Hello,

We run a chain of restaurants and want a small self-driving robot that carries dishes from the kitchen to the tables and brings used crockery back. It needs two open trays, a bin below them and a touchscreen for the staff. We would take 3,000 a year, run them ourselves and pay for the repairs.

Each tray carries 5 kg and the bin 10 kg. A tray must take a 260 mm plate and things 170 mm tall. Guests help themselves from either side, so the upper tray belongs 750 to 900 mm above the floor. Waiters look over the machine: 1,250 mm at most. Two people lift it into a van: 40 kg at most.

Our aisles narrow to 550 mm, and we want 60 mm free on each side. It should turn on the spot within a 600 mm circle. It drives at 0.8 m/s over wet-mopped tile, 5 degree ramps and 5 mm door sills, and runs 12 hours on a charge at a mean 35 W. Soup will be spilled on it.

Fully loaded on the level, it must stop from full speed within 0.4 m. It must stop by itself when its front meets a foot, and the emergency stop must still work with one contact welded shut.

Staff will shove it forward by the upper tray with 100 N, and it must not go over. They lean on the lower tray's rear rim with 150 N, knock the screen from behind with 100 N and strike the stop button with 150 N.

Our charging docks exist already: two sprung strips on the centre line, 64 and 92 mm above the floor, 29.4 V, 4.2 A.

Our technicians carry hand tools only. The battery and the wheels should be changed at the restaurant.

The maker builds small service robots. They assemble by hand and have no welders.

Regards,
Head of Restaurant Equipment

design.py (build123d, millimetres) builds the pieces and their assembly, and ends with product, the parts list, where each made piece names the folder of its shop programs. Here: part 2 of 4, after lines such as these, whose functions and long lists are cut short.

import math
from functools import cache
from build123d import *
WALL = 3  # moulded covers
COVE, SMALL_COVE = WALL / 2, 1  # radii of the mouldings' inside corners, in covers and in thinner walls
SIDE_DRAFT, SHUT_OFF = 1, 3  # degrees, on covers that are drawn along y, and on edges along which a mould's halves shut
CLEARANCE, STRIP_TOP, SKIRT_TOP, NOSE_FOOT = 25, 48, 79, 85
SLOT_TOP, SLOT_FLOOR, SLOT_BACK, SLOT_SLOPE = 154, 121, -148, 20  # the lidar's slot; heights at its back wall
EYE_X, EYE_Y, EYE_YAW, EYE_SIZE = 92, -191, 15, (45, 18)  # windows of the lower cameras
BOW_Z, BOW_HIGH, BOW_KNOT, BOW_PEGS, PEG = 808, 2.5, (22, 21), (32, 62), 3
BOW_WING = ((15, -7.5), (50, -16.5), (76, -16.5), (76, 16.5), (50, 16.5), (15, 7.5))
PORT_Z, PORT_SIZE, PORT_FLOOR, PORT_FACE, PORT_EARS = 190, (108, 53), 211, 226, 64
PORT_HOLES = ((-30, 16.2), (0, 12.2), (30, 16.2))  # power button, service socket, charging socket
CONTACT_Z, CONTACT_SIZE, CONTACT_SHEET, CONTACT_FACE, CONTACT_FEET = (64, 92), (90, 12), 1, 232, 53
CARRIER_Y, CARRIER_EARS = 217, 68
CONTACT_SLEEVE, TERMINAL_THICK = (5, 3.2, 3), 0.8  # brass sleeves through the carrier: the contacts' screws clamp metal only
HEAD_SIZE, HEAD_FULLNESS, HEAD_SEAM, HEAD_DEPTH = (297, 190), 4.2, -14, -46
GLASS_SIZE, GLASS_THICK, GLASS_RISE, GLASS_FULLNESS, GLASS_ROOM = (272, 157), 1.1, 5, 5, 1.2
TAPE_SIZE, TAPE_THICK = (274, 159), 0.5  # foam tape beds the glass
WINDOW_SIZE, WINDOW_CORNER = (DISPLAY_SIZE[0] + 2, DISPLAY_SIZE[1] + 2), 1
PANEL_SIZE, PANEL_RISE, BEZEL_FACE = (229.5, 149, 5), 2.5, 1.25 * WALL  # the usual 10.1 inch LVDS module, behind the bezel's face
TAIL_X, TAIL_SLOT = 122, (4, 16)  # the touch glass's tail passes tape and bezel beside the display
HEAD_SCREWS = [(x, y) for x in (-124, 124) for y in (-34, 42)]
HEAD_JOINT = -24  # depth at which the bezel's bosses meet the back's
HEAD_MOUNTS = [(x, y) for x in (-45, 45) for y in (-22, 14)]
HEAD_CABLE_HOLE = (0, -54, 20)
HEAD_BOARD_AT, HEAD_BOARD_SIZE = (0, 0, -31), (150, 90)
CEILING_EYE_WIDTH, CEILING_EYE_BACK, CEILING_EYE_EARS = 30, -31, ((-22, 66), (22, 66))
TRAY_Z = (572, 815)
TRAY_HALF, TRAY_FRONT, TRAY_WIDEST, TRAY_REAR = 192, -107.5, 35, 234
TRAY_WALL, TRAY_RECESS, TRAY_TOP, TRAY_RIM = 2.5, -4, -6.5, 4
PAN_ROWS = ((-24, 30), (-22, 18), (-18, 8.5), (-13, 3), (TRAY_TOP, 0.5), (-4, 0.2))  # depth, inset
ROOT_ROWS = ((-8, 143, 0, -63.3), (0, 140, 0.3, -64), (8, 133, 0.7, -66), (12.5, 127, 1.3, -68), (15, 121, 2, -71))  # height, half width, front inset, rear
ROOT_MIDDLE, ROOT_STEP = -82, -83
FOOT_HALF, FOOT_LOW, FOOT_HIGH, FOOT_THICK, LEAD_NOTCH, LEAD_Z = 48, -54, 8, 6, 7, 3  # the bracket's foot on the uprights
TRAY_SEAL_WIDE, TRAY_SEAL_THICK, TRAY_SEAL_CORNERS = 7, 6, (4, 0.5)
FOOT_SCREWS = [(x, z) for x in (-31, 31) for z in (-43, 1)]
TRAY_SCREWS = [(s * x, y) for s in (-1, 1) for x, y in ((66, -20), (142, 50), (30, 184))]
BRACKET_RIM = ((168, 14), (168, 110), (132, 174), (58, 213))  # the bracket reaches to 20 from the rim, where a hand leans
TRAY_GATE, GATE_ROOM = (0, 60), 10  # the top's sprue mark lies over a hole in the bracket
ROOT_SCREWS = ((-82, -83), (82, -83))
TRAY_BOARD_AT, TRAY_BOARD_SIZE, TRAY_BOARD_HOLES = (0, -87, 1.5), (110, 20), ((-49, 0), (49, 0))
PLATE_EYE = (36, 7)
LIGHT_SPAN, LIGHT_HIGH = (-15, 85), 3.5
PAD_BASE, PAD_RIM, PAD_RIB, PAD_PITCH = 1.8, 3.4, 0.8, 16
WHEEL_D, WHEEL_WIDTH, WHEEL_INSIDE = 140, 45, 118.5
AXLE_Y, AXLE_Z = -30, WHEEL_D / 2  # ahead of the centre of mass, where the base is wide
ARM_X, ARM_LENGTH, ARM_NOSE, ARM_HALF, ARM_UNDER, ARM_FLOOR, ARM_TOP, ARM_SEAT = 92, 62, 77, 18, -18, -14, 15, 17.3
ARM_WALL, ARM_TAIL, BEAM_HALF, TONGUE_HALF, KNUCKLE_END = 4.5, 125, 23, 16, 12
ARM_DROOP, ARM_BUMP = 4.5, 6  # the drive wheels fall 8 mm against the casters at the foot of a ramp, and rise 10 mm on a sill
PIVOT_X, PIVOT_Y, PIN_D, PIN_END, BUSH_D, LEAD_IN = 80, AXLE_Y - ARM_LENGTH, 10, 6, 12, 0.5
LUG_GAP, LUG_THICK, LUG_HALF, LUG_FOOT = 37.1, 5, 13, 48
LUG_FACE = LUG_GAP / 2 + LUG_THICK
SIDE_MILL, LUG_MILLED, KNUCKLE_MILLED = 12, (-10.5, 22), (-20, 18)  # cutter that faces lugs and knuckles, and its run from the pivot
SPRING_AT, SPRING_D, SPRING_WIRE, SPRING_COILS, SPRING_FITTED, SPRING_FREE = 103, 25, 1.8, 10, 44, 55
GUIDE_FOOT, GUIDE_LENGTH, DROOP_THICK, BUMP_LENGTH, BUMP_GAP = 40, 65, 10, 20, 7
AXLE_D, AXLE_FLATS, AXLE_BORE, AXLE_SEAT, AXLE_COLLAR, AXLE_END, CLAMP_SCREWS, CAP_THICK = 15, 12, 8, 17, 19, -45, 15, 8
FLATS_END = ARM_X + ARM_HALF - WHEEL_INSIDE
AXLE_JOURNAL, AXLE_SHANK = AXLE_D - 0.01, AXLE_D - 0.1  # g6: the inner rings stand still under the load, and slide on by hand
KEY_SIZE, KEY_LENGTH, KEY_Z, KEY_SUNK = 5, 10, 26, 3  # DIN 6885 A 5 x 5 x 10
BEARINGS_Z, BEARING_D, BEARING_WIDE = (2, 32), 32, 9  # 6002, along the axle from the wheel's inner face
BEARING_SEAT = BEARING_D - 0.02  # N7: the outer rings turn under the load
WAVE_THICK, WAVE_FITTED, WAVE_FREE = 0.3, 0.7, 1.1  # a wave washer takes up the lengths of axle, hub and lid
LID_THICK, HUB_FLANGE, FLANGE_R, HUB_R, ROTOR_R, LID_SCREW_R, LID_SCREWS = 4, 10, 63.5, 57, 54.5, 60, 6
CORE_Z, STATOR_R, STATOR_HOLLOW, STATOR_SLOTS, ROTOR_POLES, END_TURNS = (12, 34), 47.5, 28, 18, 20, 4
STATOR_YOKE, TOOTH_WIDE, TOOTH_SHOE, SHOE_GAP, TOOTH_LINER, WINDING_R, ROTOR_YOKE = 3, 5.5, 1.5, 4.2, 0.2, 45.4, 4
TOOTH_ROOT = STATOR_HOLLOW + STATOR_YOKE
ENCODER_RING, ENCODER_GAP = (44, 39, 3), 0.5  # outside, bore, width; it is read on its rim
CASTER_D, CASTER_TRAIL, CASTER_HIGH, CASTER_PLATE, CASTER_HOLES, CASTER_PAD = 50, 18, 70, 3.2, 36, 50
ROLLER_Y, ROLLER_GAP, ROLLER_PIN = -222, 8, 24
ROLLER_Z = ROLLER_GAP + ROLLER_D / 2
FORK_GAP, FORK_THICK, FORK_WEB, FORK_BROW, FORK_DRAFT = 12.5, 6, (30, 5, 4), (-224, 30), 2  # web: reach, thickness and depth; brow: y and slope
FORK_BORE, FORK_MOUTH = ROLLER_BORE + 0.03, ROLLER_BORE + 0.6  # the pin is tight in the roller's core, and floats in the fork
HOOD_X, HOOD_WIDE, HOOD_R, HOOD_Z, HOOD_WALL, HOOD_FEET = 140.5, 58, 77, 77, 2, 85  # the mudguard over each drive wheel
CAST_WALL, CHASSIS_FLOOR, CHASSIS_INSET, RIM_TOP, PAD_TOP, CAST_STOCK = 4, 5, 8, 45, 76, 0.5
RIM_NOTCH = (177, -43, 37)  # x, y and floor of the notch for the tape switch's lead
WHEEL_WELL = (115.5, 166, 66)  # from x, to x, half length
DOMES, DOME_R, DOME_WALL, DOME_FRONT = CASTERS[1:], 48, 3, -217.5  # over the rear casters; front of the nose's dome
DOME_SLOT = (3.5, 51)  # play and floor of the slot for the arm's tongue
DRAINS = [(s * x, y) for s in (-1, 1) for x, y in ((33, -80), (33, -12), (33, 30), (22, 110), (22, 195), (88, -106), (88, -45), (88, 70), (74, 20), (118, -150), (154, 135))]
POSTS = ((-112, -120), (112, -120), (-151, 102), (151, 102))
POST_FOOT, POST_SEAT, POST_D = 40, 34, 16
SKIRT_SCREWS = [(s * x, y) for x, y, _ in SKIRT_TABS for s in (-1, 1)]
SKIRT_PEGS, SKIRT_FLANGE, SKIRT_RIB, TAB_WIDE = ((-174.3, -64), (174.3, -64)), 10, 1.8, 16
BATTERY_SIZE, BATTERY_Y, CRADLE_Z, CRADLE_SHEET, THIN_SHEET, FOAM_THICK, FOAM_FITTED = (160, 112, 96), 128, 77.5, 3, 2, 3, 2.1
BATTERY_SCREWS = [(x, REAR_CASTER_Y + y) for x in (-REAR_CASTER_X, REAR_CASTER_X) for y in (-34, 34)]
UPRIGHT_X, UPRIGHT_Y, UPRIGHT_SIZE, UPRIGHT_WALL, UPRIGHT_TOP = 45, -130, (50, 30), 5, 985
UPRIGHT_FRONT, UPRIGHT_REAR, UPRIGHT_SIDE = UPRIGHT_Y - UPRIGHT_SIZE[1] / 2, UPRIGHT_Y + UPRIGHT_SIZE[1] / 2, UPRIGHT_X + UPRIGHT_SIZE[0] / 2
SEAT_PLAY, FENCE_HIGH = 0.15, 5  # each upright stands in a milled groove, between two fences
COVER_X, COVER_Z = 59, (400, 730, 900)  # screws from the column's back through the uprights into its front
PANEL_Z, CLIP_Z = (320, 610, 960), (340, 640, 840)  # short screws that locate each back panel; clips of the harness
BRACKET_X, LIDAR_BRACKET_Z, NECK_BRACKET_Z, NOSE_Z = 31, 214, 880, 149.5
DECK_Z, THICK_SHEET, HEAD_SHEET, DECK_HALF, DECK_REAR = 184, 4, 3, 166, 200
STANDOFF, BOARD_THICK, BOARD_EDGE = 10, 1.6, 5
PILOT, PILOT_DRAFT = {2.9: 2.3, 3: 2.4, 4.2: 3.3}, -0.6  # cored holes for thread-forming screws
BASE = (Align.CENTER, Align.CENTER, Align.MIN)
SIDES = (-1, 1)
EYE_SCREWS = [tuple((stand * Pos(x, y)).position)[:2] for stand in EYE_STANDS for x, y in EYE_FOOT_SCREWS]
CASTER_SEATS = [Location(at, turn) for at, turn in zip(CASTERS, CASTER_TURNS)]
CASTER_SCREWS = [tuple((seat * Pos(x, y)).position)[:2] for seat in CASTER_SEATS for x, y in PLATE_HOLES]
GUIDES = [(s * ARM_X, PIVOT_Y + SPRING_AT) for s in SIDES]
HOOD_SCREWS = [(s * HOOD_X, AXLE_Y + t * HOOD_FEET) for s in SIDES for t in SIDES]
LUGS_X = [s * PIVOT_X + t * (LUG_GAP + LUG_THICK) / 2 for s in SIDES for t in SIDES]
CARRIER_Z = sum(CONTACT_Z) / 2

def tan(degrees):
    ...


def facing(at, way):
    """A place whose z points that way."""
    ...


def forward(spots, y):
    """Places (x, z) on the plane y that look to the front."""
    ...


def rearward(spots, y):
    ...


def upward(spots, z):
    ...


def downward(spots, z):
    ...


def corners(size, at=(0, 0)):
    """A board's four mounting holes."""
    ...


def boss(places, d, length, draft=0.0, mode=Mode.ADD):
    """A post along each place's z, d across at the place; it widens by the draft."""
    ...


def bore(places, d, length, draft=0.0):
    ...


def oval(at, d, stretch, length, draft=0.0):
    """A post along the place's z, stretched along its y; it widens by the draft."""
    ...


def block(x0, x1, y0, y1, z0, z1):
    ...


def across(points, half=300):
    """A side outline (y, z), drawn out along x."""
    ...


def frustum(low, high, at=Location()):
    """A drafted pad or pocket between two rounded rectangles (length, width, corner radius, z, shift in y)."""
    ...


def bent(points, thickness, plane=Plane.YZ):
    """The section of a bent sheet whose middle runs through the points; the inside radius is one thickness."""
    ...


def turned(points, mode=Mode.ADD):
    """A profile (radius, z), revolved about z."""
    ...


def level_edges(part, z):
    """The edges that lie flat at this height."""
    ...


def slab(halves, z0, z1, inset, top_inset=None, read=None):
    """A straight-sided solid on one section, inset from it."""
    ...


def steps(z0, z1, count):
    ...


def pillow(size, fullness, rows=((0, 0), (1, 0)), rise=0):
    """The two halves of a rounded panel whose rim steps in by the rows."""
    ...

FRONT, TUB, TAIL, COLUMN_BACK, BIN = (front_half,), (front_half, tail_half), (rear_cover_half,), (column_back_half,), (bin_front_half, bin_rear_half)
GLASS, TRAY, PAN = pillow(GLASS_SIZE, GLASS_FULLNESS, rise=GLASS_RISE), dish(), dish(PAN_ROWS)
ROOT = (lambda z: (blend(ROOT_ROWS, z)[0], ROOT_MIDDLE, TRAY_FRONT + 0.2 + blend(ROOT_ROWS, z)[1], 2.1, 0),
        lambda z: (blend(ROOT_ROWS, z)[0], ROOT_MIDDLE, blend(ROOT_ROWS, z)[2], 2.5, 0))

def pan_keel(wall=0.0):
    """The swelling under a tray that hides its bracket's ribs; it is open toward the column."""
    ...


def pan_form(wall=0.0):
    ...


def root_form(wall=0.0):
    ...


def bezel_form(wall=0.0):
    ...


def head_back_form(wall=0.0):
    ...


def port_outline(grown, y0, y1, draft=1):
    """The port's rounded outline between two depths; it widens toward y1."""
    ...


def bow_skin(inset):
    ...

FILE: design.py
def bow_part(shape, pegs):
    """A raised piece of the bow tie: it follows the column's face, and stands in it by pegs."""
    with BuildPart() as posts:
        boss(forward([(x, 0) for x in pegs], -150), PEG, 40)
        add(bow_skin(-BOW_HIGH / 2), mode=Mode.INTERSECT)
        add(bow_skin(WALL), mode=Mode.SUBTRACT)
    with BuildPart() as piece:
        extrude(Plane.XZ.offset(150) * shape, amount=50, dir=(0, -1, 0))
        add(bow_skin(-BOW_HIGH), mode=Mode.INTERSECT)
        add(bow_skin(-0.03), mode=Mode.SUBTRACT)
        add(posts.part)
    return piece.part


def make_bow_wing():
    with BuildSketch() as wing:
        Polygon(*BOW_WING, align=None)
        tips = wing.vertices().group_by(Axis.X)
        fillet(tips[1], 50)
        fillet(wing.vertices().group_by(Axis.X)[-1], 11)
        fillet(wing.vertices().group_by(Axis.X)[0], 7)
    return bow_part(wing.sketch, BOW_PEGS)


def make_bow_knot():
    with BuildSketch() as knot:
        RectangleRounded(*BOW_KNOT, 7)
    return bow_part(knot.sketch, (0,))


def make_camera_window():
    with BuildPart() as window:
        with BuildSketch():
            SlotOverall(EYE_SIZE[0] + 6, EYE_SIZE[1] + 6)
        extrude(amount=-1.5)
        with BuildSketch():
            SlotOverall(EYE_SIZE[0] - 0.3, EYE_SIZE[1] - 0.3)
        extrude(amount=2.6, taper=SLOT_SLOPE + 1)
    return window.part


def make_port_panel():
    with BuildPart() as panel:
        add(port_outline(0, PORT_FACE, PORT_FLOOR))
        with BuildSketch(Plane.XZ.offset(-PORT_FLOOR)):
            with Locations((0, PORT_Z)):
                SlotCenterToCenter(2 * PORT_EARS, 12)
        extrude(amount=-TRAY_WALL)
        well = port_outline(-TRAY_WALL, PORT_FACE, PORT_FLOOR + TRAY_WALL, -1)
        add(well.fillet(TRAY_WALL / 2, well.edges().group_by(Axis.Y)[0]), mode=Mode.SUBTRACT)
        fillet(panel.edges().filter_by_position(Axis.Y, PORT_FLOOR + TRAY_WALL - 0.01, PORT_FLOOR + TRAY_WALL + 0.01).filter_by(lambda edge: PORT_SIZE[0] / 2 - 1 < abs(edge.center().X) < PORT_SIZE[0] / 2 + 1), SMALL_COVE)  # the ears' roots
        for x, d in PORT_HOLES + ((-PORT_EARS, 3.2), (PORT_EARS, 3.2)):
            bore(rearward([(x, PORT_Z)], PORT_FLOOR), d, TRAY_WALL)
    return panel.part


def make_port_flap():
    top = PORT_Z + PORT_SIZE[1] / 2
    with BuildPart() as flap:
        add(port_outline(-0.3, PORT_FACE, PORT_FACE + WALL, -2))
        add(port_outline(-TRAY_WALL + 0.5, PORT_FACE, PORT_FACE - 2, -6))  # sealing bead, squeezed by a sixth in the panel
        add(port_outline(-TRAY_WALL - 2, PORT_FACE, PORT_FACE - 3, 3), mode=Mode.SUBTRACT)
        add(block(-20, 20, PORT_FACE - 11, PORT_FACE, top - TRAY_WALL - 2.2, top - TRAY_WALL - 0.1))  # root tab, bonded in the panel
    return flap.part


def make_contact_carrier():
    length, wide = CONTACT_SIZE[0] - 2 * CONTACT_SHEET, CONTACT_SIZE[1] + 1
    high = CONTACT_FACE - CONTACT_SHEET - CARRIER_Y
    with BuildPart() as carrier:  # its z points to the rear
        with BuildSketch():
            RectangleRounded(2 * CONTACT_FEET + 14, CONTACT_Z[1] - CONTACT_Z[0] + 20, 4)
            SlotCenterToCenter(2 * CARRIER_EARS, 12)
        extrude(amount=-TRAY_WALL)
        bars = [Pos(0, z - CARRIER_Z) for z in CONTACT_Z]
        add([frustum((length - 2, wide, 1.5, 0), (length - 2.6, wide - 0.6, 1.2, high), at) for at in bars])
        fillet([edge for wire in carrier.faces().filter_by(Axis.Z).sort_by(Axis.Z)[1].inner_wires() for edge in wire.edges()], SMALL_COVE)
        add([frustum((length - 6.4, wide - 4.4, 1.6, -TRAY_WALL), (length - 7, wide - 5, 1.3, high - 2.2), at) for at in bars], mode=Mode.SUBTRACT)
        fillet(level_edges(carrier, high - 2.2), SMALL_COVE)
        bore(downward([(s * CONTACT_FEET, z - CARRIER_Z) for z in CONTACT_Z for s in SIDES], 0), CONTACT_SLEEVE[0] - 0.08, TRAY_WALL)
        bore(downward([(s * CARRIER_EARS, 0) for s in SIDES], 0), 3.3, TRAY_WALL)
    return carrier.part


def make_dock_contact():
    leg, foot, t = (CONTACT_SIZE[0] - CONTACT_SHEET) / 2, CONTACT_FEET + 5, CONTACT_SHEET
    crown = CONTACT_FACE - CARRIER_Y - t / 2
    with BuildPart() as contact:
        extrude(bent([(-foot, t / 2), (-leg, t / 2), (-leg, crown), (leg, crown), (leg, t / 2), (foot, t / 2)], t, Plane.XZ), amount=CONTACT_SIZE[1] / 2, both=True)
        bore(upward([(s * CONTACT_FEET, 0) for s in SIDES], 0), 3.4, t)
    return contact.part


# ======== Head

def make_head_bezel():
    with BuildPart() as bezel:
        add(bezel_form())
        add(bezel_form(WALL), mode=Mode.SUBTRACT)
        fillet(level_edges(bezel, -BEZEL_FACE), COVE)
        add(block(-200, 200, -200, 200, HEAD_SEAM - 9, HEAD_SEAM), mode=Mode.SUBTRACT)
        boss(upward(HEAD_SCREWS, HEAD_JOINT), 6, -HEAD_JOINT - WALL, 0.7)
        bore(upward(HEAD_SCREWS, HEAD_JOINT), PILOT[2.9], -HEAD_JOINT - 4, PILOT_DRAFT)
        add(slab(GLASS, -GLASS_THICK - TAPE_THICK, 1, -GLASS_ROOM), mode=Mode.SUBTRACT)  # the glass lies flush
        with BuildSketch():
            with Locations((0, GLASS_RISE)):
                RectangleRounded(*WINDOW_SIZE, WINDOW_CORNER)
            with Locations((TAIL_X, GLASS_RISE)):
                RectangleRounded(*TAIL_SLOT, WINDOW_CORNER)
        extrude(amount=-6, mode=Mode.SUBTRACT)
        with BuildSketch(Plane.XY.offset(-BEZEL_FACE)):  # ribs that locate the display
            with Locations((0, PANEL_RISE)):
                with GridLocations(PANEL_SIZE[0] + 2.4, 1, 2, 1):
                    Rectangle(1.8, 50)
                with GridLocations(120, PANEL_SIZE[1] + 2.4, 2, 2):
                    Rectangle(30, 1.8)
        extrude(amount=-4, taper=2)
    return bezel.part


def make_glass_tape():
    with BuildPart() as tape:
        add(slab(pillow(TAPE_SIZE, GLASS_FULLNESS), 0, TAPE_THICK, 0))
        with BuildSketch():
            RectangleRounded(*WINDOW_SIZE, WINDOW_CORNER)
            with Locations((TAIL_X, 0)):
                RectangleRounded(*TAIL_SLOT, WINDOW_CORNER)
        extrude(amount=TAPE_THICK, mode=Mode.SUBTRACT)
    return tape.part


def ceiling_eye_notch():
    return frustum((CEILING_EYE_WIDTH + 0.6, 30, 0, CEILING_EYE_BACK - 0.3, 95), (CEILING_EYE_WIDTH + 1.6, 30, 0, 0, 95))


def make_head_back():
    floor, board = HEAD_DEPTH + WALL, HEAD_BOARD_AT[2]
    with BuildPart() as room:
        add(head_back_form(WALL))
        bore(downward(HEAD_SCREWS, HEAD_JOINT), 11.5, 25, 1)
        bore(downward(corners(HEAD_BOARD_SIZE), board), 6, 15, 1)
        bore(downward(CEILING_EYE_EARS, CEILING_EYE_BACK - 2), 6, 15, 1)
        bore(downward(HEAD_MOUNTS, floor + 7), 8, 10, 1)
    with BuildPart() as back:
        add(head_back_form())
        add(room.part, mode=Mode.SUBTRACT)
        add([block(-200, 200, -200, 200, HEAD_SEAM, 0), ceiling_eye_notch()], mode=Mode.SUBTRACT)
        bore(downward(HEAD_SCREWS, HEAD_JOINT - 2.5), 6.8, 25, 1)
        bore(downward(HEAD_SCREWS, HEAD_JOINT), 3.3, 3)
        bore(downward(corners(HEAD_BOARD_SIZE), board), PILOT[2.9], board - floor, PILOT_DRAFT)
        bore(downward(CEILING_EYE_EARS, CEILING_EYE_BACK - 2), PILOT[2.9], CEILING_EYE_BACK - 2 - floor, PILOT_DRAFT)
        bore(upward(HEAD_MOUNTS, HEAD_DEPTH), PILOT[4.2], 11, PILOT_DRAFT)
        bore(upward([HEAD_CABLE_HOLE[:2]], HEAD_DEPTH), HEAD_CABLE_HOLE[2], WALL)
    return back.part


# ======== Trays

def tray_recess(inset, z0, z1):
    """Inside the rim and behind the root cover: where the pad lies."""
    return slab(TRAY, z0, z1, TRAY_RIM + inset) - slab(ROOT, z0 - 1, z1 + 1, -1 - inset, read=0) - block(-135, 135, -120, ROOT_MIDDLE, z0 - 1, z1 + 1)

def foot_notch(z0, z1):
    return block(-FOOT_HALF - 1, FOOT_HALF + 1, -120, UPRIGHT_REAR + FOOT_THICK + 6, z0, z1)


def root_seat(low):
    """In front of its widest line the root cover reaches down over the top's edge."""
    return block(-150.3, 150.3, -120, ROOT_STEP + 0.3, low, 1)


def under_root():
    return across([(-200, -50), (-200, TRAY_TOP), (ROOT_STEP + TRAY_TOP * tan(SHUT_OFF), TRAY_TOP), (ROOT_STEP, 0), (100, 0), (100, -50)])


def tray_board_holes():
    return [(TRAY_BOARD_AT[0] + x, TRAY_BOARD_AT[1] + y) for x, y in TRAY_BOARD_HOLES]


TRAY_SEAL_HOLE = (2 * FOOT_HALF - 2, FOOT_HIGH - FOOT_LOW - 1)
TRAY_SEAL_SIZE = tuple(size + 2 * TRAY_SEAL_WIDE for size in TRAY_SEAL_HOLE)


def make_tray_seal():
    """Stuck behind a window of the column's back; it seals by gripping the bracket's foot all round."""
    with BuildPart() as seal:
        with BuildSketch():
            RectangleRounded(*TRAY_SEAL_SIZE, TRAY_SEAL_CORNERS[0])
            RectangleRounded(*TRAY_SEAL_HOLE, TRAY_SEAL_CORNERS[1], mode=Mode.SUBTRACT)
        extrude(amount=TRAY_SEAL_THICK)
    return seal.part


def make_tray_top():
    with BuildPart() as top:
        add(slab(TRAY, TRAY_TOP, 0, 0, 0.2))
        add([tray_recess(0, TRAY_RECESS, 1), slab(ROOT, TRAY_RECESS, 1, 3.2, 3, read=0)], mode=Mode.SUBTRACT)
        add([foot_notch(-9, 9), root_seat(TRAY_RECESS), root_seat(-9) - slab(ROOT, -10, 2, TRAY_WALL + 0.6, read=0)], mode=Mode.SUBTRACT)
        boss(downward(tray_board_holes(), TRAY_BOARD_AT[2]), 6, TRAY_BOARD_AT[2] - TRAY_RECESS + 1, 1)
        bore(downward(tray_board_holes(), TRAY_BOARD_AT[2]), PILOT[2.9], 9, PILOT_DRAFT)
        bore(upward(ROOT_SCREWS, TRAY_TOP), 3.3, TRAY_WALL)
        bore(upward([(s * 104, ROOT_MIDDLE) for s in SIDES], TRAY_TOP), 7, TRAY_WALL)  # leads of the side lights
        with Locations(*upward(TRAY_SCREWS, TRAY_RECESS)):
            CounterSinkHole(1.7, 3.1, 5, 90)
    return top.part


def light_notches():
    floor, length = TRAY_TOP - LIGHT_HIGH - 0.1, LIGHT_SPAN[1] - LIGHT_SPAN[0] + 0.4
    return [frustum((30, length, 0, floor), (32, length - 2 * floor * tan(SHUT_OFF), 0, 0), Pos(s * (TRAY_HALF - 10), sum(LIGHT_SPAN) / 2)) for s in SIDES]


def make_tray_pan():
    under, floor = TRAY_TOP - CAST_WALL, PAN_ROWS[0][0] + TRAY_WALL
    with BuildPart() as pan:
        add(pan_form())
        add(pan_keel())
        add(pan_form(TRAY_WALL), mode=Mode.SUBTRACT)
        add(pan_keel(TRAY_WALL), mode=Mode.SUBTRACT)
        add([block(-300, 300, -300, 300, TRAY_TOP, 9), block(-300, 300, -300, TRAY_FRONT + 0.2, -90, 9), *light_notches()], mode=Mode.SUBTRACT)
        boss(downward(TRAY_SCREWS, under), 6.5, under - floor + 1, 1)
        bore(downward(TRAY_SCREWS, under), PILOT[3], under - floor, PILOT_DRAFT)
    return pan.part


def root_notches():
    """For the bracket's foot and for the plate detector."""
    return [frustum((width + 2 * (top + 9) * tan(SHUT_OFF), 24 + 2 * (top + 9) * tan(SHUT_OFF), 0, -9, y), (width, 24, 0, top, y))
            for width, top, y in ((2 * FOOT_HALF + 2, FOOT_HIGH + 1.5, -109), (PLATE_EYE[0] + 0.2, PLATE_EYE[1] + 0.1, -64))]


def make_tray_root():
    with BuildPart() as root:
        add(root_form())
        add(root_form(TRAY_WALL), mode=Mode.SUBTRACT)
        add([under_root(), *root_notches()], mode=Mode.SUBTRACT)
        high = ROOT_ROWS[-1][0] - TRAY_WALL - TRAY_RECESS
        boss(upward(ROOT_SCREWS, TRAY_RECESS), 6, high + 1, 0.7)
        bore(upward(ROOT_SCREWS, TRAY_RECESS), PILOT[2.9], high, PILOT_DRAFT)
    return root.part


def make_tray_pad():
    top, ribs = TRAY_RECESS + PAD_BASE, []
    for k in range(-10, 11):  # wavy ribs, each a little out of step with its neighbour
        wave = [(k * PAD_PITCH + 9 * math.sin(j * math.pi / 3 + k * 0.7), -110 + 30 * j) for j in range(13)]
        left, right = (Edge.make_spline([(x + side * 1.6, y, top - 1) for x, y in wave]) for side in SIDES)
        ribs.append(Solid.extrude(Face(Wire([left, Edge.make_line(left @ 1, right @ 1), right, Edge.make_line(right @ 0, left @ 0)])), (0, 0, 1 + PAD_RIB)))
    with BuildPart() as field:
        add(tray_recess(5.5, top, 1))
        add(ribs, mode=Mode.SUBTRACT)
    with BuildPart() as pad:
        add(tray_recess(0.5, TRAY_RECESS, TRAY_RECESS + PAD_RIM))
        add(field.part, mode=Mode.SUBTRACT)
    return pad.part


def bracket_foot():
    """It lies flat on the uprights; its other faces have draft both ways from the tray's level."""
    middle = UPRIGHT_REAR + FOOT_THICK / 2
    with BuildPart() as foot:
        for z in (FOOT_LOW, FOOT_HIGH):
            less = abs(z - TRAY_TOP) * tan(1)
            add(frustum((2 * FOOT_HALF, FOOT_THICK, 0, TRAY_TOP, middle), (2 * FOOT_HALF - 2 * less, FOOT_THICK - less, 0, z, middle - less / 2)))
    return foot.part


def lead_notch(inset=0.0):
    """Open at the top of the foot, so that the tray's lead is laid in with its plugs on."""
    r, high = LEAD_NOTCH / 2 - inset, FOOT_HIGH + 1 - LEAD_Z
    with BuildPart() as notch:
        with BuildSketch(Plane.XZ.offset(-UPRIGHT_REAR)):
            with Locations((0, LEAD_Z)):
                Circle(r)
                Polygon((-r, 0), (r, 0), (r + high * tan(3), high), (-r - high * tan(3), high), align=None)
        extrude(amount=-FOOT_THICK)
    return notch.part


def make_tray_bracket():
    under, heel, deep = TRAY_TOP - CAST_WALL, UPRIGHT_REAR + FOOT_THICK, PAN_ROWS[0][0] + TRAY_WALL + 1
    with BuildPart() as ribs:
        for x in (-44, -16, 16, 44):
            add(frustum((4.6, 310, 0, under + 1, 40), (2.8, 310, 0, FOOT_LOW, 40), Pos(x, 0)))
        add(across([(heel - 2, 0), (heel - 2, FOOT_LOW), (-95, FOOT_LOW), (0, deep), (172, deep), (190, under), (190, 0)]), mode=Mode.INTERSECT)
    with BuildPart() as bracket:
        with BuildSketch(Plane.XY.offset(TRAY_TOP)) as plate:
            side = [(FOOT_HALF - 1, heel - 2), (FOOT_HALF - 1, -60), *BRACKET_RIM]
            Polygon(*side, *[(-x, y) for x, y in side[::-1]], align=None)
            fillet(plate.vertices().filter_by(lambda v: v.Y > -90), 16)
        extrude(amount=-CAST_WALL, taper=3)
        add(ribs.part)
        add(frustum((4.6, 2 * 150, 0, under + 1), (3.4, 2 * 138, 0, deep), Location((0, 75, 0), 90)))  # cross rib
        add(bracket_foot())
        bore(forward(FOOT_SCREWS, heel), 5.4, FOOT_THICK + 1, 2)
        add(lead_notch(), mode=Mode.SUBTRACT)
        bore(upward(TRAY_SCREWS, under), 3.5, CAST_WALL, 3)
        bore(upward([TRAY_GATE], under), GATE_ROOM, CAST_WALL, 3)
    return bracket.part


# ======== Chassis and running gear

def nose_dome(grown, high):
    """Over the front caster and the uprights' screws."""
    with BuildPart() as dome:
        with BuildSketch(Plane.XY.offset(CLEARANCE)) as plan:
            Polygon((-72, -113), (-72, -140), (-30, DOME_FRONT), (30, DOME_FRONT), (72, -140), (72, -113), align=None)
            fillet(plan.vertices().filter_by(lambda v: v.Y < -120), 20)
            fillet(plan.vertices().group_by(Axis.Y)[-1], 6)
            if grown:
                offset(amount=grown)
        extrude(amount=high, taper=2)
    return dome.part


def chassis_pockets(grown=0.0):
    """What the lower die forms: the casters' domes, and the hollows under the bosses."""
    high = CASTER_HIGH - CLEARANCE
    with BuildPart() as pockets:
        add(nose_dome(grown, high))
        boss(upward(DOMES, CLEARANCE), 2 * (DOME_R + grown), high, -2)
        boss(upward(POSTS, CLEARANCE), 12.6 + 2 * grown, POST_SEAT - CLEARANCE, -3)
        boss(upward([*SKIRT_SCREWS, *EYE_SCREWS, *HOOD_SCREWS], CLEARANCE), 6.6 + 2 * grown, STRIP_TOP - CLEARANCE - 9, -2)
    return pockets.part


def tongue_slot():
    """Through the nose's dome, for the arm's tongue and the front caster's plate."""
    play, floor = DOME_SLOT
    wide, pad, lean = 2 * (TONGUE_HALF + play), CASTER_PAD + 2 * play, 30 * tan(SHUT_OFF)
    return [frustum((wide, ARM_NOSE, 0, floor), (wide + 2 * lean, ARM_NOSE, 0, floor + 30), Pos(0, PIVOT_Y - ARM_NOSE / 2)),
            frustum((pad, pad, 10, floor), (pad + 2 * lean, pad + 2 * lean, 10 + lean, floor + 30), CASTER_SEATS[0])]


def over_fork():
    """All above the fork's brow, which falls away under the bumper strip, so that this can reach its switch."""
    y, slope = FORK_BROW
    return across([(y, CLEARANCE + 1), (y, CLEARANCE), (y - 50, CLEARANCE - 50 * tan(slope)), (y - 50, CLEARANCE + 1)])


FORK_ENTRY = facing((FORK_GAP / 2 + FORK_THICK - (CLEARANCE - ROLLER_Z) * tan(FORK_DRAFT), ROLLER_Y, ROLLER_Z), (-1, 0, 0))


def nose_fork():
    """Two lugs under the front wall of the caster's dome carry the nose roller; a web braces each along the wall."""
    half, middle, (reach, thick, deep) = DOME_FRONT - ROLLER_Y, (FORK_GAP + FORK_THICK) / 2, FORK_WEB
    low = ROLLER_Z - half
    less = (CLEARANCE - low) * tan(FORK_DRAFT)
    with BuildPart() as fork:
        with BuildSketch(Plane.YZ) as side:
            with Locations((ROLLER_Y, 0)):
                Polygon((less - half, low), (half - less, low), (half, CLEARANCE), (-half, CLEARANCE), align=None)
            fillet(side.vertices().group_by(Axis.Y)[0], half - 1)
        extrude(amount=reach, both=True)
        add(frustum((2 * middle + FORK_THICK, 20, 0, CLEARANCE), (2 * (middle - less) + FORK_THICK, 20, 0, low), Pos(0, ROLLER_Y)), mode=Mode.INTERSECT)
        add(frustum((2 * reach, thick, 0, CLEARANCE), (2 * middle, thick - 2 * deep * tan(FORK_DRAFT), 0, CLEARANCE - deep), Pos(0, DOME_FRONT - thick / 2)))
        add([frustum((FORK_GAP, 20, 0, CLEARANCE), (FORK_GAP + 2 * less, 20, 0, low), Pos(0, ROLLER_Y)), over_fork()], mode=Mode.SUBTRACT)
    return fork.part


def side_cuts(middles, half, run, z):
    """What the end mill sweeps along both sides of a lug or knuckle; y runs from the pivot."""
    return [oval(Pos(x + s * (half + SIDE_MILL / 2), sum(run) / 2, z), SIDE_MILL, run[1] - run[0], 40) for x in middles for s in SIDES]


def chassis_taps():
    """Tapped holes, all through: x, y, top, length, thread."""
    return ([(x, y, STRIP_TOP, 9, 4) for x, y in [*SKIRT_SCREWS, *EYE_SCREWS, *HOOD_SCREWS]] + [(x, y, GUIDE_FOOT, GUIDE_FOOT - CLEARANCE, 8) for x, y in GUIDES]
            + [(x, y, CRADLE_Z, CRADLE_Z - CASTER_HIGH, d) for spots, d in ((BATTERY_SCREWS, 4), (CASTER_SCREWS[4:], 5)) for x, y in spots])


TAP_LENGTHS = {4: 9, 5: CRADLE_Z - CASTER_HIGH, 8: GUIDE_FOOT - CLEARANCE}


@cache
def chassis_casting():
    floor, dome, cast_top = CLEARANCE + CHASSIS_FLOOR, CASTER_HIGH + 3.5, PAD_TOP + CAST_STOCK
    inner, outer, low = LUGS_X[2], WHEEL_WELL[0] - 2.5, floor + 8
    _, tail, rest = (Location((0, PIVOT_Y, AXLE_Z), (-ARM_DROOP, 0, 0)) * Pos(0, ARM_TAIL - 1, ARM_UNDER)).position
    # Ribs: x0, y0, x1, y1, top
    ribs = [(0, -111, 0, 240, low), (-112, GUIDES[0][1], 112, GUIDES[0][1], low), (-inner, -52, inner, -52, low), (-inner, 56, inner, 56, low), (-38, 148, 38, 148, 40), (-31, -222, 31, -212, RIM_TOP - 1)]
    ribs += [(s * x0, y0, s * x1, y1, top) for s in SIDES for x0, y0, x1, y1, top in
             ((inner, -111, inner, 106, 41), (inner, PIVOT_Y, outer, PIVOT_Y, 43), (70, -120, 190, -120, 38), (132, 118, 190, 118, 40),
              (inner, tail - 1.5, outer, tail - 1.5, rest),  # the arm's tail meets it at the end of its fall
              (inner, AXLE_Y + 80, 190, AXLE_Y + 80, 44), (outer, AXLE_Y - 80, 190, AXLE_Y - 80, 44), (outer, AXLE_Y - 80, outer, AXLE_Y + 80, 44))]  # three fence the wheel's well
    with BuildPart() as room:
        add(slab(TUB, floor, RIM_TOP + 1, CHASSIS_INSET + CAST_WALL + 0.5, CHASSIS_INSET + CAST_WALL - 0.3, STRIP_TOP))
        add([frustum((abs(x1 - x0) + 4, abs(y1 - y0) + 4, 0, floor - 1), (abs(x1 - x0) + 3, abs(y1 - y0) + 3, 0, top), Pos((x0 + x1) / 2, (y0 + y1) / 2))
             for x0, y0, x1, y1, top in ribs], mode=Mode.SUBTRACT)
    with BuildPart() as lugs:
        with BuildSketch(Plane.YZ):
            Polygon((PIVOT_Y - LUG_HALF - 1.6, floor - 1), (PIVOT_Y + LUG_HALF + 1.6, floor - 1), (PIVOT_Y + LUG_HALF, AXLE_Z + LUG_HALF), (PIVOT_Y - LUG_HALF, AXLE_Z + LUG_HALF), align=None)
            fillet(vertices().group_by(Axis.Y)[-1], LUG_HALF - 1)
        extrude(amount=150, both=True)
        add(Compound([frustum((LUG_THICK + 1.8, 40, 0, floor - 2), (LUG_THICK + 0.5, 40, 0, AXLE_Z + LUG_HALF + 1), Pos(x, PIVOT_Y)) for x in LUGS_X]), mode=Mode.INTERSECT)
    with BuildPart() as pan:
        add(slab(TUB, CLEARANCE, RIM_TOP, CHASSIS_INSET, CHASSIS_INSET + 0.5, STRIP_TOP))
        add(room.part, mode=Mode.SUBTRACT)
        boss(upward(DOMES, CLEARANCE), 2 * (DOME_R + DOME_WALL), dome - CLEARANCE, -2)
        add([nose_dome(CAST_WALL, dome - CLEARANCE), lugs.part])
        add(tongue_slot(), mode=Mode.SUBTRACT)
        boss(downward(SKIRT_PEGS, STRIP_TOP + 2 * WALL), 3.6, STRIP_TOP + 2 * WALL - floor + 1, 1.5)
        add([frustum((48, 30, 7, dome - 1), (47.4, 29.4, 6.7, cast_top), Pos(s * UPRIGHT_X, UPRIGHT_Y)) for s in SIDES])
        # The fences' flanks are steep at the foot, where they are milled, and lead the upright in
        add([frustum((26, 5.4, 1, dome - 1), (25, 2.8, 0.5, PAD_TOP + FENCE_HIGH, 1.1 * t), Pos(s * UPRIGHT_X, UPRIGHT_Y + t * (UPRIGHT_SIZE[1] / 2 + 1))) for s in SIDES for t in SIDES])
        boss(downward(POSTS, POST_FOOT), 19, POST_FOOT - floor + 1, 2)
        for x, y, top, length, d in chassis_taps():
            boss(downward([(x, y)], top), 2 * d + 0.6, top - (dome if top > dome else floor) + 1, 2)
        add(chassis_pockets(), mode=Mode.SUBTRACT)
        add(nose_fork())
        add(frustum((16, 9, 2, 0), (16, 10, 2.5, 10), Pos(RIM_NOTCH)), mode=Mode.SUBTRACT)
        x0, x1, half = WHEEL_WELL
        add([frustum((x1 - x0, 2 * half, 6, CLEARANCE), (x1 - x0 + 0.6, 2 * half + 0.6, 6.3, floor + 1), Pos(s * (x0 + x1) / 2, AXLE_Y)) for s in SIDES], mode=Mode.SUBTRACT)
        bore(upward(DRAINS, CLEARANCE), 6, CHASSIS_FLOOR, 3)
        bore(upward(POSTS, POST_SEAT), 6.6, POST_FOOT - POST_SEAT, 2)
        bore(upward([(s * UPRIGHT_X, UPRIGHT_Y) for s in SIDES], CASTER_HIGH), 9, cast_top - CASTER_HIGH, 2)
        for d in (4, 5, 8):  # cored leads for the tap drills
            bore([Pos(x, y, top - length) for x, y, top, length, size in chassis_taps() if size == d], {4: 2.6, 5: 3.5, 8: 5.5}[d], TAP_LENGTHS[d], 1.5)
    return pan.part


def make_chassis():
    with BuildPart() as chassis:
        add(chassis_casting())
        add(block(-80, 80, UPRIGHT_FRONT - SEAT_PLAY, UPRIGHT_REAR + SEAT_PLAY, PAD_TOP, 90), mode=Mode.SUBTRACT)  # the uprights' groove
        add([Pos(0, PIVOT_Y) * cut for cut in side_cuts(LUGS_X, LUG_THICK / 2, LUG_MILLED, LUG_FOOT)], mode=Mode.SUBTRACT)
        mouths = [facing((s * (PIVOT_X + LUG_FACE), PIVOT_Y, AXLE_Z), (-s, 0, 0)) for s in SIDES]
        bore(mouths, PIN_D, LUG_THICK + 1)
        bore(mouths, PIN_END + 0.1, 2 * LUG_FACE + 1)
        bore(mouths, PIN_D + 2 * LEAD_IN, 1, -45)
        bore([FORK_ENTRY], FORK_BORE, FORK_GAP + 2 * FORK_THICK)
        bore([FORK_ENTRY * Pos(0, 0, -0.5)], FORK_MOUTH + 1, 1, -45)
        for d in (4, 5, 8):
            bore([Pos(x, y, top - length) for x, y, top, length, size in chassis_taps() if size == d], d, TAP_LENGTHS[d])
    return chassis.part


CLAMP_SPOTS = [(s * ARM_X, ARM_LENGTH + t * CLAMP_SCREWS) for s in SIDES for t in SIDES]
CLAMP_TOP, CLAMP_THREAD = AXLE_FLATS / 2 - 0.3, 14
SEAT_SPOTS, SEAT_UNDER, SEAT_THREAD = [(x, y - PIVOT_Y) for x, y in CASTER_SCREWS[:4]], CASTER_HIGH - AXLE_Z, 11


def under_arm():
    """All below the arm, whose underside rises from the pivot to the caster's plate."""
    return across([(-200, -80), (-200, SEAT_UNDER), (-32, SEAT_UNDER), (-14, ARM_UNDER), (200, ARM_UNDER), (200, -80)])


@cache
def arm_casting():
    """Channels, open upward, with the origin between the pivots: a cross-braced beam from axle to axle, a knuckle to each pivot, a tongue to the caster,
    and a tail under each spring, whose cheeks meet the spring's cap at the end of the rise."""
    reach = (ARM_FLOOR + SPRING_FITTED) / math.cos(math.radians(ARM_BUMP))
    cheek = [(y, reach - y * tan(ARM_BUMP)) for y in (SPRING_AT - 7, SPRING_AT + 13)]
    front, rear, floor, wall = ARM_LENGTH - BEAM_HALF, ARM_LENGTH + BEAM_HALF, ARM_FLOOR - ARM_UNDER, ARM_WALL
    tip, knuckle, bay = -ARM_NOSE - TONGUE_HALF, ARM_SEAT + 1, (ARM_X - ARM_HALF - TONGUE_HALF, 2 * (BEAM_HALF - wall))
    # Middle, half width, and ends of each hollow
    hollows = [(0, TONGUE_HALF, tip + wall, front), (0, TONGUE_HALF, front + wall, rear - wall)]
    hollows += [(s * x, *rest) for s in SIDES for x, *rest in ((PIVOT_X, ARM_HALF, wall - KNUCKLE_END, front), (ARM_X, ARM_HALF, front + wall, rear - wall), (ARM_X, ARM_HALF, rear, ARM_TAIL - wall))]
    with BuildPart() as channels:
        with BuildSketch(Plane.XY.offset(ARM_FLOOR)) as cells:
            with GridLocations(2 * TONGUE_HALF + bay[0], 0, 2, 1), Locations((0, ARM_LENGTH)):
                Rectangle(*bay)
                for s in SIDES:
                    Rectangle(2 * bay[0], CAST_WALL, rotation=s * math.degrees(math.atan2(bay[1], bay[0])), mode=Mode.SUBTRACT)
            for x, half, y0, y1 in hollows:
                with Locations((x, (y0 + y1) / 2)):
                    Rectangle(2 * (half - wall), y1 - y0)
            fillet(cells.vertices(), 1.5)
        extrude(amount=40, taper=-1.5)
        add(Pos(0, floor * tan(22.5), floor) * under_arm(), mode=Mode.SUBTRACT)
        bore(downward(CLAMP_SPOTS, CLAMP_TOP), 12, CLAMP_TOP - ARM_FLOOR + 1, 1.5)
        # Webs take the clamp's pull from the bosses to under the axle
        add([frustum((5.5, 2 * CLAMP_SCREWS, 0, ARM_FLOOR - 1), (4.5, 2 * CLAMP_SCREWS, 0, CLAMP_TOP), Pos(s * ARM_X, ARM_LENGTH)) for s in SIDES], mode=Mode.SUBTRACT)
    with BuildPart() as arm:
        with BuildSketch(Plane.XY.offset(ARM_UNDER)) as frame:
            side = [(TONGUE_HALF, tip), (TONGUE_HALF, front), (PIVOT_X - knuckle, front), (PIVOT_X - knuckle, -KNUCKLE_END), (PIVOT_X + knuckle, -KNUCKLE_END), (PIVOT_X + knuckle, front),
                    (ARM_X + ARM_HALF, front), (ARM_X + ARM_HALF, ARM_TAIL), (ARM_X - ARM_HALF, ARM_TAIL), (ARM_X - ARM_HALF, rear)]
            Polygon(*side, *[(-x, y) for x, y in side[::-1]], align=None)
            fillet(frame.vertices(), 3)
        extrude(amount=42, taper=1)
        add([under_arm(), across([(tip - 5, 40), (tip - 5, ARM_TOP), (14, ARM_TOP), (front - 4, CLAMP_TOP), (rear + 4, CLAMP_TOP), *cheek, (ARM_TAIL + 1, CLAMP_TOP), (ARM_TAIL + 1, 40)])], mode=Mode.SUBTRACT)
        add(channels.part, mode=Mode.SUBTRACT)
        add(frustum((CASTER_PAD, CASTER_PAD, 7, SEAT_UNDER), (CASTER_PAD - 0.3, CASTER_PAD - 0.3, 6.85, SEAT_UNDER + floor), Pos(0, -PIVOT_Y) * CASTER_SEATS[0]))  # the caster's seat
        boss(downward(SEAT_SPOTS, ARM_TOP), 11, ARM_TOP - SEAT_UNDER - 1, 2)
        for s in SIDES:
            add(frustum((2 * ARM_HALF + 4, AXLE_D + 0.05, 0, -AXLE_FLATS / 2), (2 * ARM_HALF + 4, AXLE_D + 0.8, 0, 8), Pos(s * ARM_X, ARM_LENGTH)), mode=Mode.SUBTRACT)  # saddle for the axle's flat
            add(frustum((10.8, 15.4, 5, ARM_UNDER), (11.2, 15.8, 5.2, ARM_FLOOR + 1), Pos(s * ARM_X, SPRING_AT)), mode=Mode.SUBTRACT)  # the guide bolt swings in it
        bore(upward(CLAMP_SPOTS, ARM_UNDER), 3.6, CLAMP_TOP - ARM_UNDER, 1.3)
        bore(upward(SEAT_SPOTS, SEAT_UNDER), 3.2, ARM_TOP - SEAT_UNDER, 1.3)
    return arm.part


def make_suspension_arm():
    mouths = [facing((s * (PIVOT_X + ARM_SEAT), 0, 0), (-s, 0, 0)) for s in SIDES]
    with BuildPart() as arm:
        add(arm_casting())
        add(side_cuts((-PIVOT_X, PIVOT_X), ARM_SEAT, KNUCKLE_MILLED, ARM_UNDER), mode=Mode.SUBTRACT)  # faces for the bushes' flanges
        bore(mouths, BUSH_D, 2 * ARM_SEAT)
        bore(mouths, BUSH_D + 2 * LEAD_IN, 1, -45)
        bore(upward(CLAMP_SPOTS, ARM_UNDER), 5, CLAMP_TOP - ARM_UNDER)
        bore(downward(CLAMP_SPOTS, CLAMP_TOP), 6, CLAMP_THREAD)
        bore(upward(SEAT_SPOTS, SEAT_UNDER), 4.2, ARM_TOP - SEAT_UNDER)
        bore(upward(SEAT_SPOTS, SEAT_UNDER), 5, SEAT_THREAD)
    return arm.part


def hood_form(wall=0.0):
    """An arch over the wheel's whole travel; with a wall, the room under it."""
    r, wide, top, lean = HOOD_R - wall, HOOD_WIDE - 2 * wall, HOOD_Z + HOOD_R, tan(0.75)
    with BuildPart() as arch:
        with BuildSketch(Plane.YZ):
            with Locations((0, HOOD_Z)):
                Circle(r)
            y = r / math.hypot(1, lean)  # the legs are tangent to the arch
            z = HOOD_Z + y * lean
            foot = y + (z - STRIP_TOP) * lean
            Polygon((-foot, STRIP_TOP), (foot, STRIP_TOP), (y, z), (-y, z), align=None)
        extrude(amount=HOOD_WIDE, both=True)
        add(frustum((wide, 200, 0, STRIP_TOP), (wide - 2 * (top + 1 - STRIP_TOP) * lean, 200, 0, top + 1)), mode=Mode.INTERSECT)
        fillet(arch.edges().filter_by(Axis.X, reverse=True) - level_edges(arch, STRIP_TOP), SMALL_COVE + HOOD_WALL - wall)
    return arch.part


def hood_notch():
    """In the inner side, for the axle; one piece serves left and right."""
    low, top = STRIP_TOP - 1, AXLE_Z + 17
    foot = 20 + 2 * (top - low) * tan(SHUT_OFF)
    return frustum((foot, foot, 0, low), (20, 20, 0, top), Pos(-HOOD_WIDE / 2, 0))


def make_wheel_hood():
    with BuildPart() as hood:
        with BuildSketch(Plane.XY.offset(STRIP_TOP)):
            SlotCenterToCenter(2 * HOOD_FEET, 14, rotation=90)
        extrude(amount=HOOD_WALL)
        add(hood_form())
        add([hood_form(HOOD_WALL), hood_notch()], mode=Mode.SUBTRACT)
        bore(upward([(0, s * HOOD_FEET) for s in SIDES], STRIP_TOP), 4.5, HOOD_WALL)
    return hood.part


PIN_SHOULDER, PIN_TAIL, PIN_THREAD, PIN_HEAD = LUG_GAP + LUG_THICK + 0.3, 16, 12, (12, 5)
PIN_SHANK = PIN_D - 0.04


def make_pivot_pin():
    """z = 0 under its hexagon head. The M6 nut clamps the inner lug against the shoulder, so the fork is never drawn shut."""
    r, end, tip = PIN_SHANK / 2, PIN_END / 2, -PIN_SHOULDER - PIN_TAIL
    with BuildPart() as pin:
        turned([(0, 0), (r, 0), (r, 0.3 - PIN_SHOULDER), (r - 0.3, -PIN_SHOULDER), (end, -PIN_SHOULDER), (end, tip + 0.8), (end - 0.8, tip), (0, tip)])
        with BuildSketch():
            RegularPolygon(PIN_HEAD[0] / 2, 6, major_radius=False)
        extrude(amount=PIN_HEAD[1])
    return pin.part


SPRING_CAP = (35, 5, 20.8, 5, 10.2)  # flange, its thickness, spigot, its length, bore
CAP_SLEEVE, CAP_LENGTH = 15.5, SPRING_CAP[1] + SPRING_FITTED - BUMP_LENGTH - BUMP_GAP  # the sleeve backs the bump stop


def make_spring_cap():
    flange, thick, spigot, length, hole = SPRING_CAP
    with BuildPart() as cap:
        turned([(hole / 2, 0), (flange / 2, 0), (flange / 2, -thick), (spigot / 2, -thick), (spigot / 2, (spigot - CAP_SLEEVE) / 2 - thick - length), (CAP_SLEEVE / 2, -thick - length), (CAP_SLEEVE / 2, -CAP_LENGTH), (hole / 2, -CAP_LENGTH)])
    return cap.part


def tube(outside, inside, length):
    with BuildPart() as piece:
        Cylinder(outside / 2, length, align=BASE)
        bore([Location()], inside, length)
    return piece.part


def make_spring():
    return tube(SPRING_D, SPRING_D - 2 * SPRING_WIRE, SPRING_FITTED)


BUMP_STOP, DROOP_STOP = (16, 9.8), (26, 9.8)  # both are a little tight on the guide bolt


def make_bump_stop():
    return tube(*BUMP_STOP, BUMP_LENGTH)


def make_droop_stop():
    return tube(*DROOP_STOP, DROOP_THICK)


def make_axle_cap():
    with BuildPart() as cap:
        with BuildSketch():
            RectangleRounded(2 * ARM_HALF - 2, 2 * CLAMP_SCREWS + 20, 5)
            with GridLocations(0, 2 * CLAMP_SCREWS, 1, 2):
                Circle(3.3, mode=Mode.SUBTRACT)
        extrude(amount=CAP_THICK)
    return cap.part


# ======== Hub motor, along z from the wheel's inner face

AXLE_TIP, LID_TOP = BEARINGS_Z[1] + BEARING_WIDE, BEARINGS_Z[0] + BEARING_WIDE
AXLE_SHOULDERS = (LID_TOP + WAVE_FITTED, BEARINGS_Z[1])
LEAD_SLOT, LEAD_SLOT_WIDE, STATOR_WEB = (16, 19.5), 6.5, (24, 31)  # the stator's web is pressed against the axle's collar
AXLE_DRILLED = LEAD_SLOT[1] + 4

def make_axle():
    r, shank, seat, collar, (low, high) = AXLE_JOURNAL / 2, AXLE_SHANK / 2, AXLE_SEAT / 2, AXLE_COLLAR / 2, AXLE_SHOULDERS
    with BuildPart() as axle:
        turned([(0, AXLE_TIP), (r - 0.5, AXLE_TIP), (r, AXLE_TIP - 0.5), (r, high), (seat - 0.3, high), (seat, high - 0.3), (seat, STATOR_WEB[0]), (collar, STATOR_WEB[0]), (collar, low), (r, low),
                (r, BEARINGS_Z[0] - 1), (shank, BEARINGS_Z[0] - 1.5), (shank, AXLE_END + 0.5), (shank - 0.5, AXLE_END), (AXLE_BORE / 2, AXLE_END), (AXLE_BORE / 2, AXLE_DRILLED), (0, AXLE_DRILLED + AXLE_BORE / 2 * tan(20))])
        add([block(-10, 10, y, y + 5, AXLE_END - 1, FLATS_END) for y in (AXLE_FLATS / 2, -AXLE_FLATS / 2 - 5)], mode=Mode.SUBTRACT)
        with BuildSketch(Plane.XZ):  # the leads leave the bore here
            with Locations((0, sum(LEAD_SLOT) / 2)):
                SlotCenterToCenter(LEAD_SLOT[1] - LEAD_SLOT[0], LEAD_SLOT_WIDE, rotation=90)
        extrude(amount=-10, mode=Mode.SUBTRACT)
        add(make_key(KEY_SIZE), mode=Mode.SUBTRACT)
    return axle.part


def make_key(width=KEY_SIZE + 0.02):
    """In the axle's frame; it takes the stator's torque, and is tight in its slot."""
    with BuildPart() as key:
        with BuildSketch(Plane.XZ.offset(AXLE_SEAT / 2 - KEY_SUNK)):
            with Locations((0, KEY_Z)):
                SlotOverall(KEY_LENGTH, width, rotation=90)
        extrude(amount=KEY_SIZE)
    return key.part


HUB_FLOOR, ROTOR_END = WHEEL_WIDTH - 3, CORE_Z[1] + 1
LID_SPOTS = [(LID_SCREW_R * math.cos(a), LID_SCREW_R * math.sin(a)) for a in (math.tau * (k + 0.5) / LID_SCREWS for k in range(LID_SCREWS))]
TYRE_SEAT = ((HUB_R + 0.6, HUB_FLANGE), (HUB_R, WHEEL_WIDTH))


@cache
def hub_casting():
    face, seat = LID_THICK - CAST_STOCK, BEARING_D / 2
    with BuildPart() as hub:
        turned([(0, WHEEL_WIDTH), *TYRE_SEAT[::-1], (FLANGE_R + 0.3, HUB_FLANGE), (FLANGE_R + CAST_STOCK, face), (ROTOR_R - 0.25, face), (ROTOR_R - 1, ROTOR_END), (ROTOR_R - 1.2, HUB_FLOOR - 2),
                (ROTOR_R - 3, HUB_FLOOR), (seat + 5.5, HUB_FLOOR), (seat + 4.3, HUB_FLOOR - 1.2), (seat + 3.8, BEARINGS_Z[1]), (seat - 0.3, BEARINGS_Z[1]), (seat - 0.7, AXLE_TIP - 0.4),
                (seat - 3, AXLE_TIP - 0.4), (seat - 3.2, HUB_FLOOR), (0, HUB_FLOOR)])
    return hub.part


def make_hub():
    with BuildPart() as hub:
        add(hub_casting())
        seat = BEARING_SEAT / 2
        turned([(0, 0), (70, 0), (70, HUB_FLANGE + 0.5), (FLANGE_R, HUB_FLANGE + 0.5), (FLANGE_R, LID_THICK), (ROTOR_R + 0.5, LID_THICK), (ROTOR_R, LID_THICK + 0.5), (ROTOR_R, ROTOR_END), (40, ROTOR_END), (40, BEARINGS_Z[1] - 1),
                (seat + 1.5, BEARINGS_Z[1] - 1), (seat, BEARINGS_Z[1] + 0.5), (seat, AXLE_TIP), (0, AXLE_TIP)], Mode.SUBTRACT)
        bore(upward(LID_SPOTS, 0), 3, HUB_FLANGE + 0.2)
    return hub.part


SPIGOT_R, SPIGOT_TOP, LID_BOSS_R = ROTOR_R - 0.03, LID_THICK + 3, 20
ENCODER_SEAT, ENCODER_Z = ENCODER_RING[1] / 2 - 0.03, LID_TOP - ENCODER_RING[2]


@cache
def lid_casting():
    face, seat, top = LID_THICK + 0.4, BEARING_D / 2, LID_TOP
    with BuildPart() as lid:
        turned([(8.2, 0), (FLANGE_R, 0), (FLANGE_R - 0.2, face), (SPIGOT_R + 0.5, face), (SPIGOT_R + 0.3, SPIGOT_TOP), (SPIGOT_R - 3, SPIGOT_TOP), (SPIGOT_R - 3.3, 3), (LID_BOSS_R + 0.4, 3), (LID_BOSS_R, top),
                (seat - 0.3, top), (seat - 0.7, BEARINGS_Z[0] + 0.4), (seat - 3, BEARINGS_Z[0] + 0.4), (seat - 3.2, 1.5), (8.3, 1.5)])
        bore(upward(LID_SPOTS, 0), 3.3, face, 2)
    return lid.part


def make_hub_lid():
    seat, top = BEARING_SEAT / 2, LID_TOP
    with BuildPart() as lid:
        add(lid_casting())
        turned([(70, LID_THICK), (SPIGOT_R, LID_THICK), (SPIGOT_R, SPIGOT_TOP - 0.5), (SPIGOT_R - 1, SPIGOT_TOP + 0.5), (70, SPIGOT_TOP + 0.5)], Mode.SUBTRACT)
        turned([(0, BEARINGS_Z[0]), (seat, BEARINGS_Z[0]), (seat, top - 0.5), (seat + 1, top + 0.5), (0, top + 0.5)], Mode.SUBTRACT)
        turned([(25, ENCODER_Z), (ENCODER_SEAT, ENCODER_Z), (ENCODER_SEAT, top - 0.3), (ENCODER_SEAT - 0.8, top + 0.5), (25, top + 0.5)], Mode.SUBTRACT)  # the encoder ring's seat
    return lid.part


TREAD_GROOVES = 36


def make_tyre():
    r = WHEEL_D / 2
    with BuildPart() as tyre:
        with BuildSketch(Plane.XZ) as section:
            Polygon((FLANGE_R + 0.2, 0), (r, 0), (r, WHEEL_WIDTH), TYRE_SEAT[1], (TYRE_SEAT[0][0], HUB_FLANGE + 0.4), (FLANGE_R + 0.2, HUB_FLANGE + 0.4), align=None)
            fillet(section.vertices().group_by(Axis.X)[-1], 4)
        revolve(axis=Axis.Z)
        for z in (0, WHEEL_WIDTH - 14):  # tread grooves in each shoulder, staggered
            with Locations((0, 0, z)), PolarLocations(r, TREAD_GROOVES, 180 / TREAD_GROOVES * (z > 0)):
                Box(3, 3, 14, align=BASE, mode=Mode.SUBTRACT)
    return tyre.part


def stator_slots(inner, outer, tooth):
    """The room between parallel teeth, from radius to radius."""
    with BuildSketch() as slots:
        Circle(outer)
        Circle(inner, mode=Mode.SUBTRACT)
        with PolarLocations((inner + outer) / 2, STATOR_SLOTS, 180 / STATOR_SLOTS):
            Rectangle(outer - inner + 2, tooth, mode=Mode.SUBTRACT)
    return slots.sketch


def make_stator_core():
    with BuildPart() as core:
        r, hollow = AXLE_SEAT / 2 - 0.015, STATOR_HOLLOW
        turned([(r, STATOR_WEB[0]), (hollow, STATOR_WEB[0]), (hollow, CORE_Z[0]), (STATOR_R, CORE_Z[0]), (STATOR_R, CORE_Z[1]), (hollow, CORE_Z[1]), (hollow, STATOR_WEB[1]), (r, STATOR_WEB[1])])
        with BuildSketch(Plane.XY.offset(CORE_Z[0])):
            add(stator_slots(TOOTH_ROOT, STATOR_R - TOOTH_SHOE, TOOTH_WIDE))
            with PolarLocations(STATOR_R - TOOTH_SHOE / 2, STATOR_SLOTS):  # the mouths between the teeth's shoes
                Rectangle(2 * TOOTH_SHOE, SHOE_GAP)
        extrude(amount=CORE_Z[1] - CORE_Z[0], mode=Mode.SUBTRACT)
        add(block(-KEY_SIZE / 2 - 0.02, KEY_SIZE / 2 + 0.02, KEY_SUNK - KEY_SIZE - AXLE_SEAT / 2 - 0.3, 0, *CORE_Z), mode=Mode.SUBTRACT)  # keyway to DIN 6885
    return core.part


def make_stator_winding():
    """52 turns of 2 x 0.6 mm wire on each tooth, six teeth to a phase, in star."""
    inner, outer = TOOTH_ROOT, WINDING_R
    with BuildPart() as winding:
        for z in (CORE_Z[0] - END_TURNS, CORE_Z[1]):
            turned([(inner, z), (outer, z), (outer, z + END_TURNS), (inner, z + END_TURNS)])
        with BuildSketch(Plane.XY.offset(CORE_Z[0])):
            add(stator_slots(inner + TOOTH_LINER, outer - TOOTH_LINER, TOOTH_WIDE + 2 * TOOTH_LINER))
        extrude(amount=CORE_Z[1] - CORE_Z[0])
    return winding.part


def make_hall_board():
    """On the end turns. Three Hall switches stand in slot mouths, 1 mm from the magnets and 120 electrical degrees apart; the encoder's head faces its ring."""
    top, head = CORE_Z[0] - END_TURNS, ENCODER_RING[0] / 2 + ENCODER_GAP
    with BuildPart() as ring:
        turned([(head + 0.5, top - BOARD_THICK), (STATOR_R, top - BOARD_THICK), (STATOR_R, top), (head + 0.5, top)])
        with Locations((0, 0, top)), PolarLocations(STATOR_R - 1.25, 3):
            Box(1.5, 4, END_TURNS + 6, align=BASE)
        add(block(-2.5, 2.5, -head - 3, -head, top, top + ENCODER_RING[2]))
    return ring.part


def make_magnet_ring():
    length = ROTOR_END - CORE_Z[0] + 1
    with BuildPart() as ring:
        Cylinder(ROTOR_R - 0.03, length, align=BASE)
        Cylinder(ROTOR_R - ROTOR_YOKE, length, align=BASE, mode=Mode.SUBTRACT)
        with PolarLocations(STATOR_R + 1.9, ROTOR_POLES):
            Box(2.8, 13, length, align=BASE)
    return ring.part


def make_encoder_ring():
    return tube(*ENCODER_RING)


def make_wave_washer():
    """Drawn at its free height."""
    r, rise = AXLE_COLLAR / 2, WAVE_FREE - WAVE_THICK
    wave = [(x, rise * (1 - math.cos(math.pi * x / r)) / 2) for x in steps(-r - 1, r + 1, 10)]
    with BuildPart() as washer:
        with BuildSketch(Plane.XZ):
            with BuildLine():
                under, over = Spline(*wave), Spline(*[(x, z + WAVE_THICK) for x, z in wave])
                Line(under @ 0, over @ 0), Line(under @ 1, over @ 1)
            make_face()
        extrude(amount=r + 1, both=True)
        Cylinder(r, 5, mode=Mode.INTERSECT)
        Cylinder(AXLE_D / 2 + 0.15, 5, mode=Mode.SUBTRACT)
    return washer.part


def make_bearing_inner():
    with BuildPart() as ring:
        turned([(AXLE_D / 2, 0), (10.2, 0), (10.2, BEARING_WIDE), (AXLE_D / 2, BEARING_WIDE)])
    return ring.part


def make_bearing_outer():
    r = BEARING_D / 2
    with BuildPart() as ring:
        turned([(10.3, 0.3), (13.3, 0.3), (13.3, 0), (r, 0), (r, BEARING_WIDE), (13.3, BEARING_WIDE), (13.3, BEARING_WIDE - 0.3), (10.3, BEARING_WIDE - 0.3)])
    return ring.part


# ======== Frame

POST_LENGTH, POST_THREAD, POST_DRILLED = DECK_Z - POST_FOOT, 16, 20


def make_deck_post():
    r, cone = POST_D / 2, 2.5 * tan(20)
    end = [(0, POST_DRILLED + cone), (2.5, POST_DRILLED), (2.5, POST_THREAD), (3, POST_THREAD), (3, 0), (r - 0.5, 0), (r, 0.5)]
    with BuildPart() as post:
        turned(end + [(x, POST_LENGTH - z) for x, z in end[::-1]])
    return post.part


UPRIGHT_LENGTH, UPRIGHT_THREAD = UPRIGHT_TOP - PAD_TOP, 22


def upright_section():
    with BuildSketch() as voids:
        Rectangle(UPRIGHT_SIZE[0] - 2 * UPRIGHT_WALL, UPRIGHT_SIZE[1] - 2 * UPRIGHT_WALL)
        Rectangle(3, UPRIGHT_SIZE[1], mode=Mode.SUBTRACT)
        Circle(6.5, mode=Mode.SUBTRACT)
        fillet(voids.vertices(), 1.5)
    with BuildSketch() as section:
        RectangleRounded(*UPRIGHT_SIZE, 2)
        add(voids.sketch, mode=Mode.SUBTRACT)
        Circle(3.4, mode=Mode.SUBTRACT)  # screw port at the core size of M8
    return section.sketch


def upright_holes():
    """Tapped through both broad walls, so that one piece serves left and right: x, height, size."""
    inner, outer = BRACKET_X - UPRIGHT_X, COVER_X - UPRIGHT_X
    holes = [(inner, LIDAR_BRACKET_Z, 4), (inner, NECK_BRACKET_Z, 4), (outer, NOSE_Z, 4), *((outer, z, 4) for z in PANEL_Z)]
    holes += [(inner, tray + z, 5) for tray in TRAY_Z for x, z in FOOT_SCREWS if x > 0]
    return [(x, z - PAD_TOP, d) for x, z, d in holes]
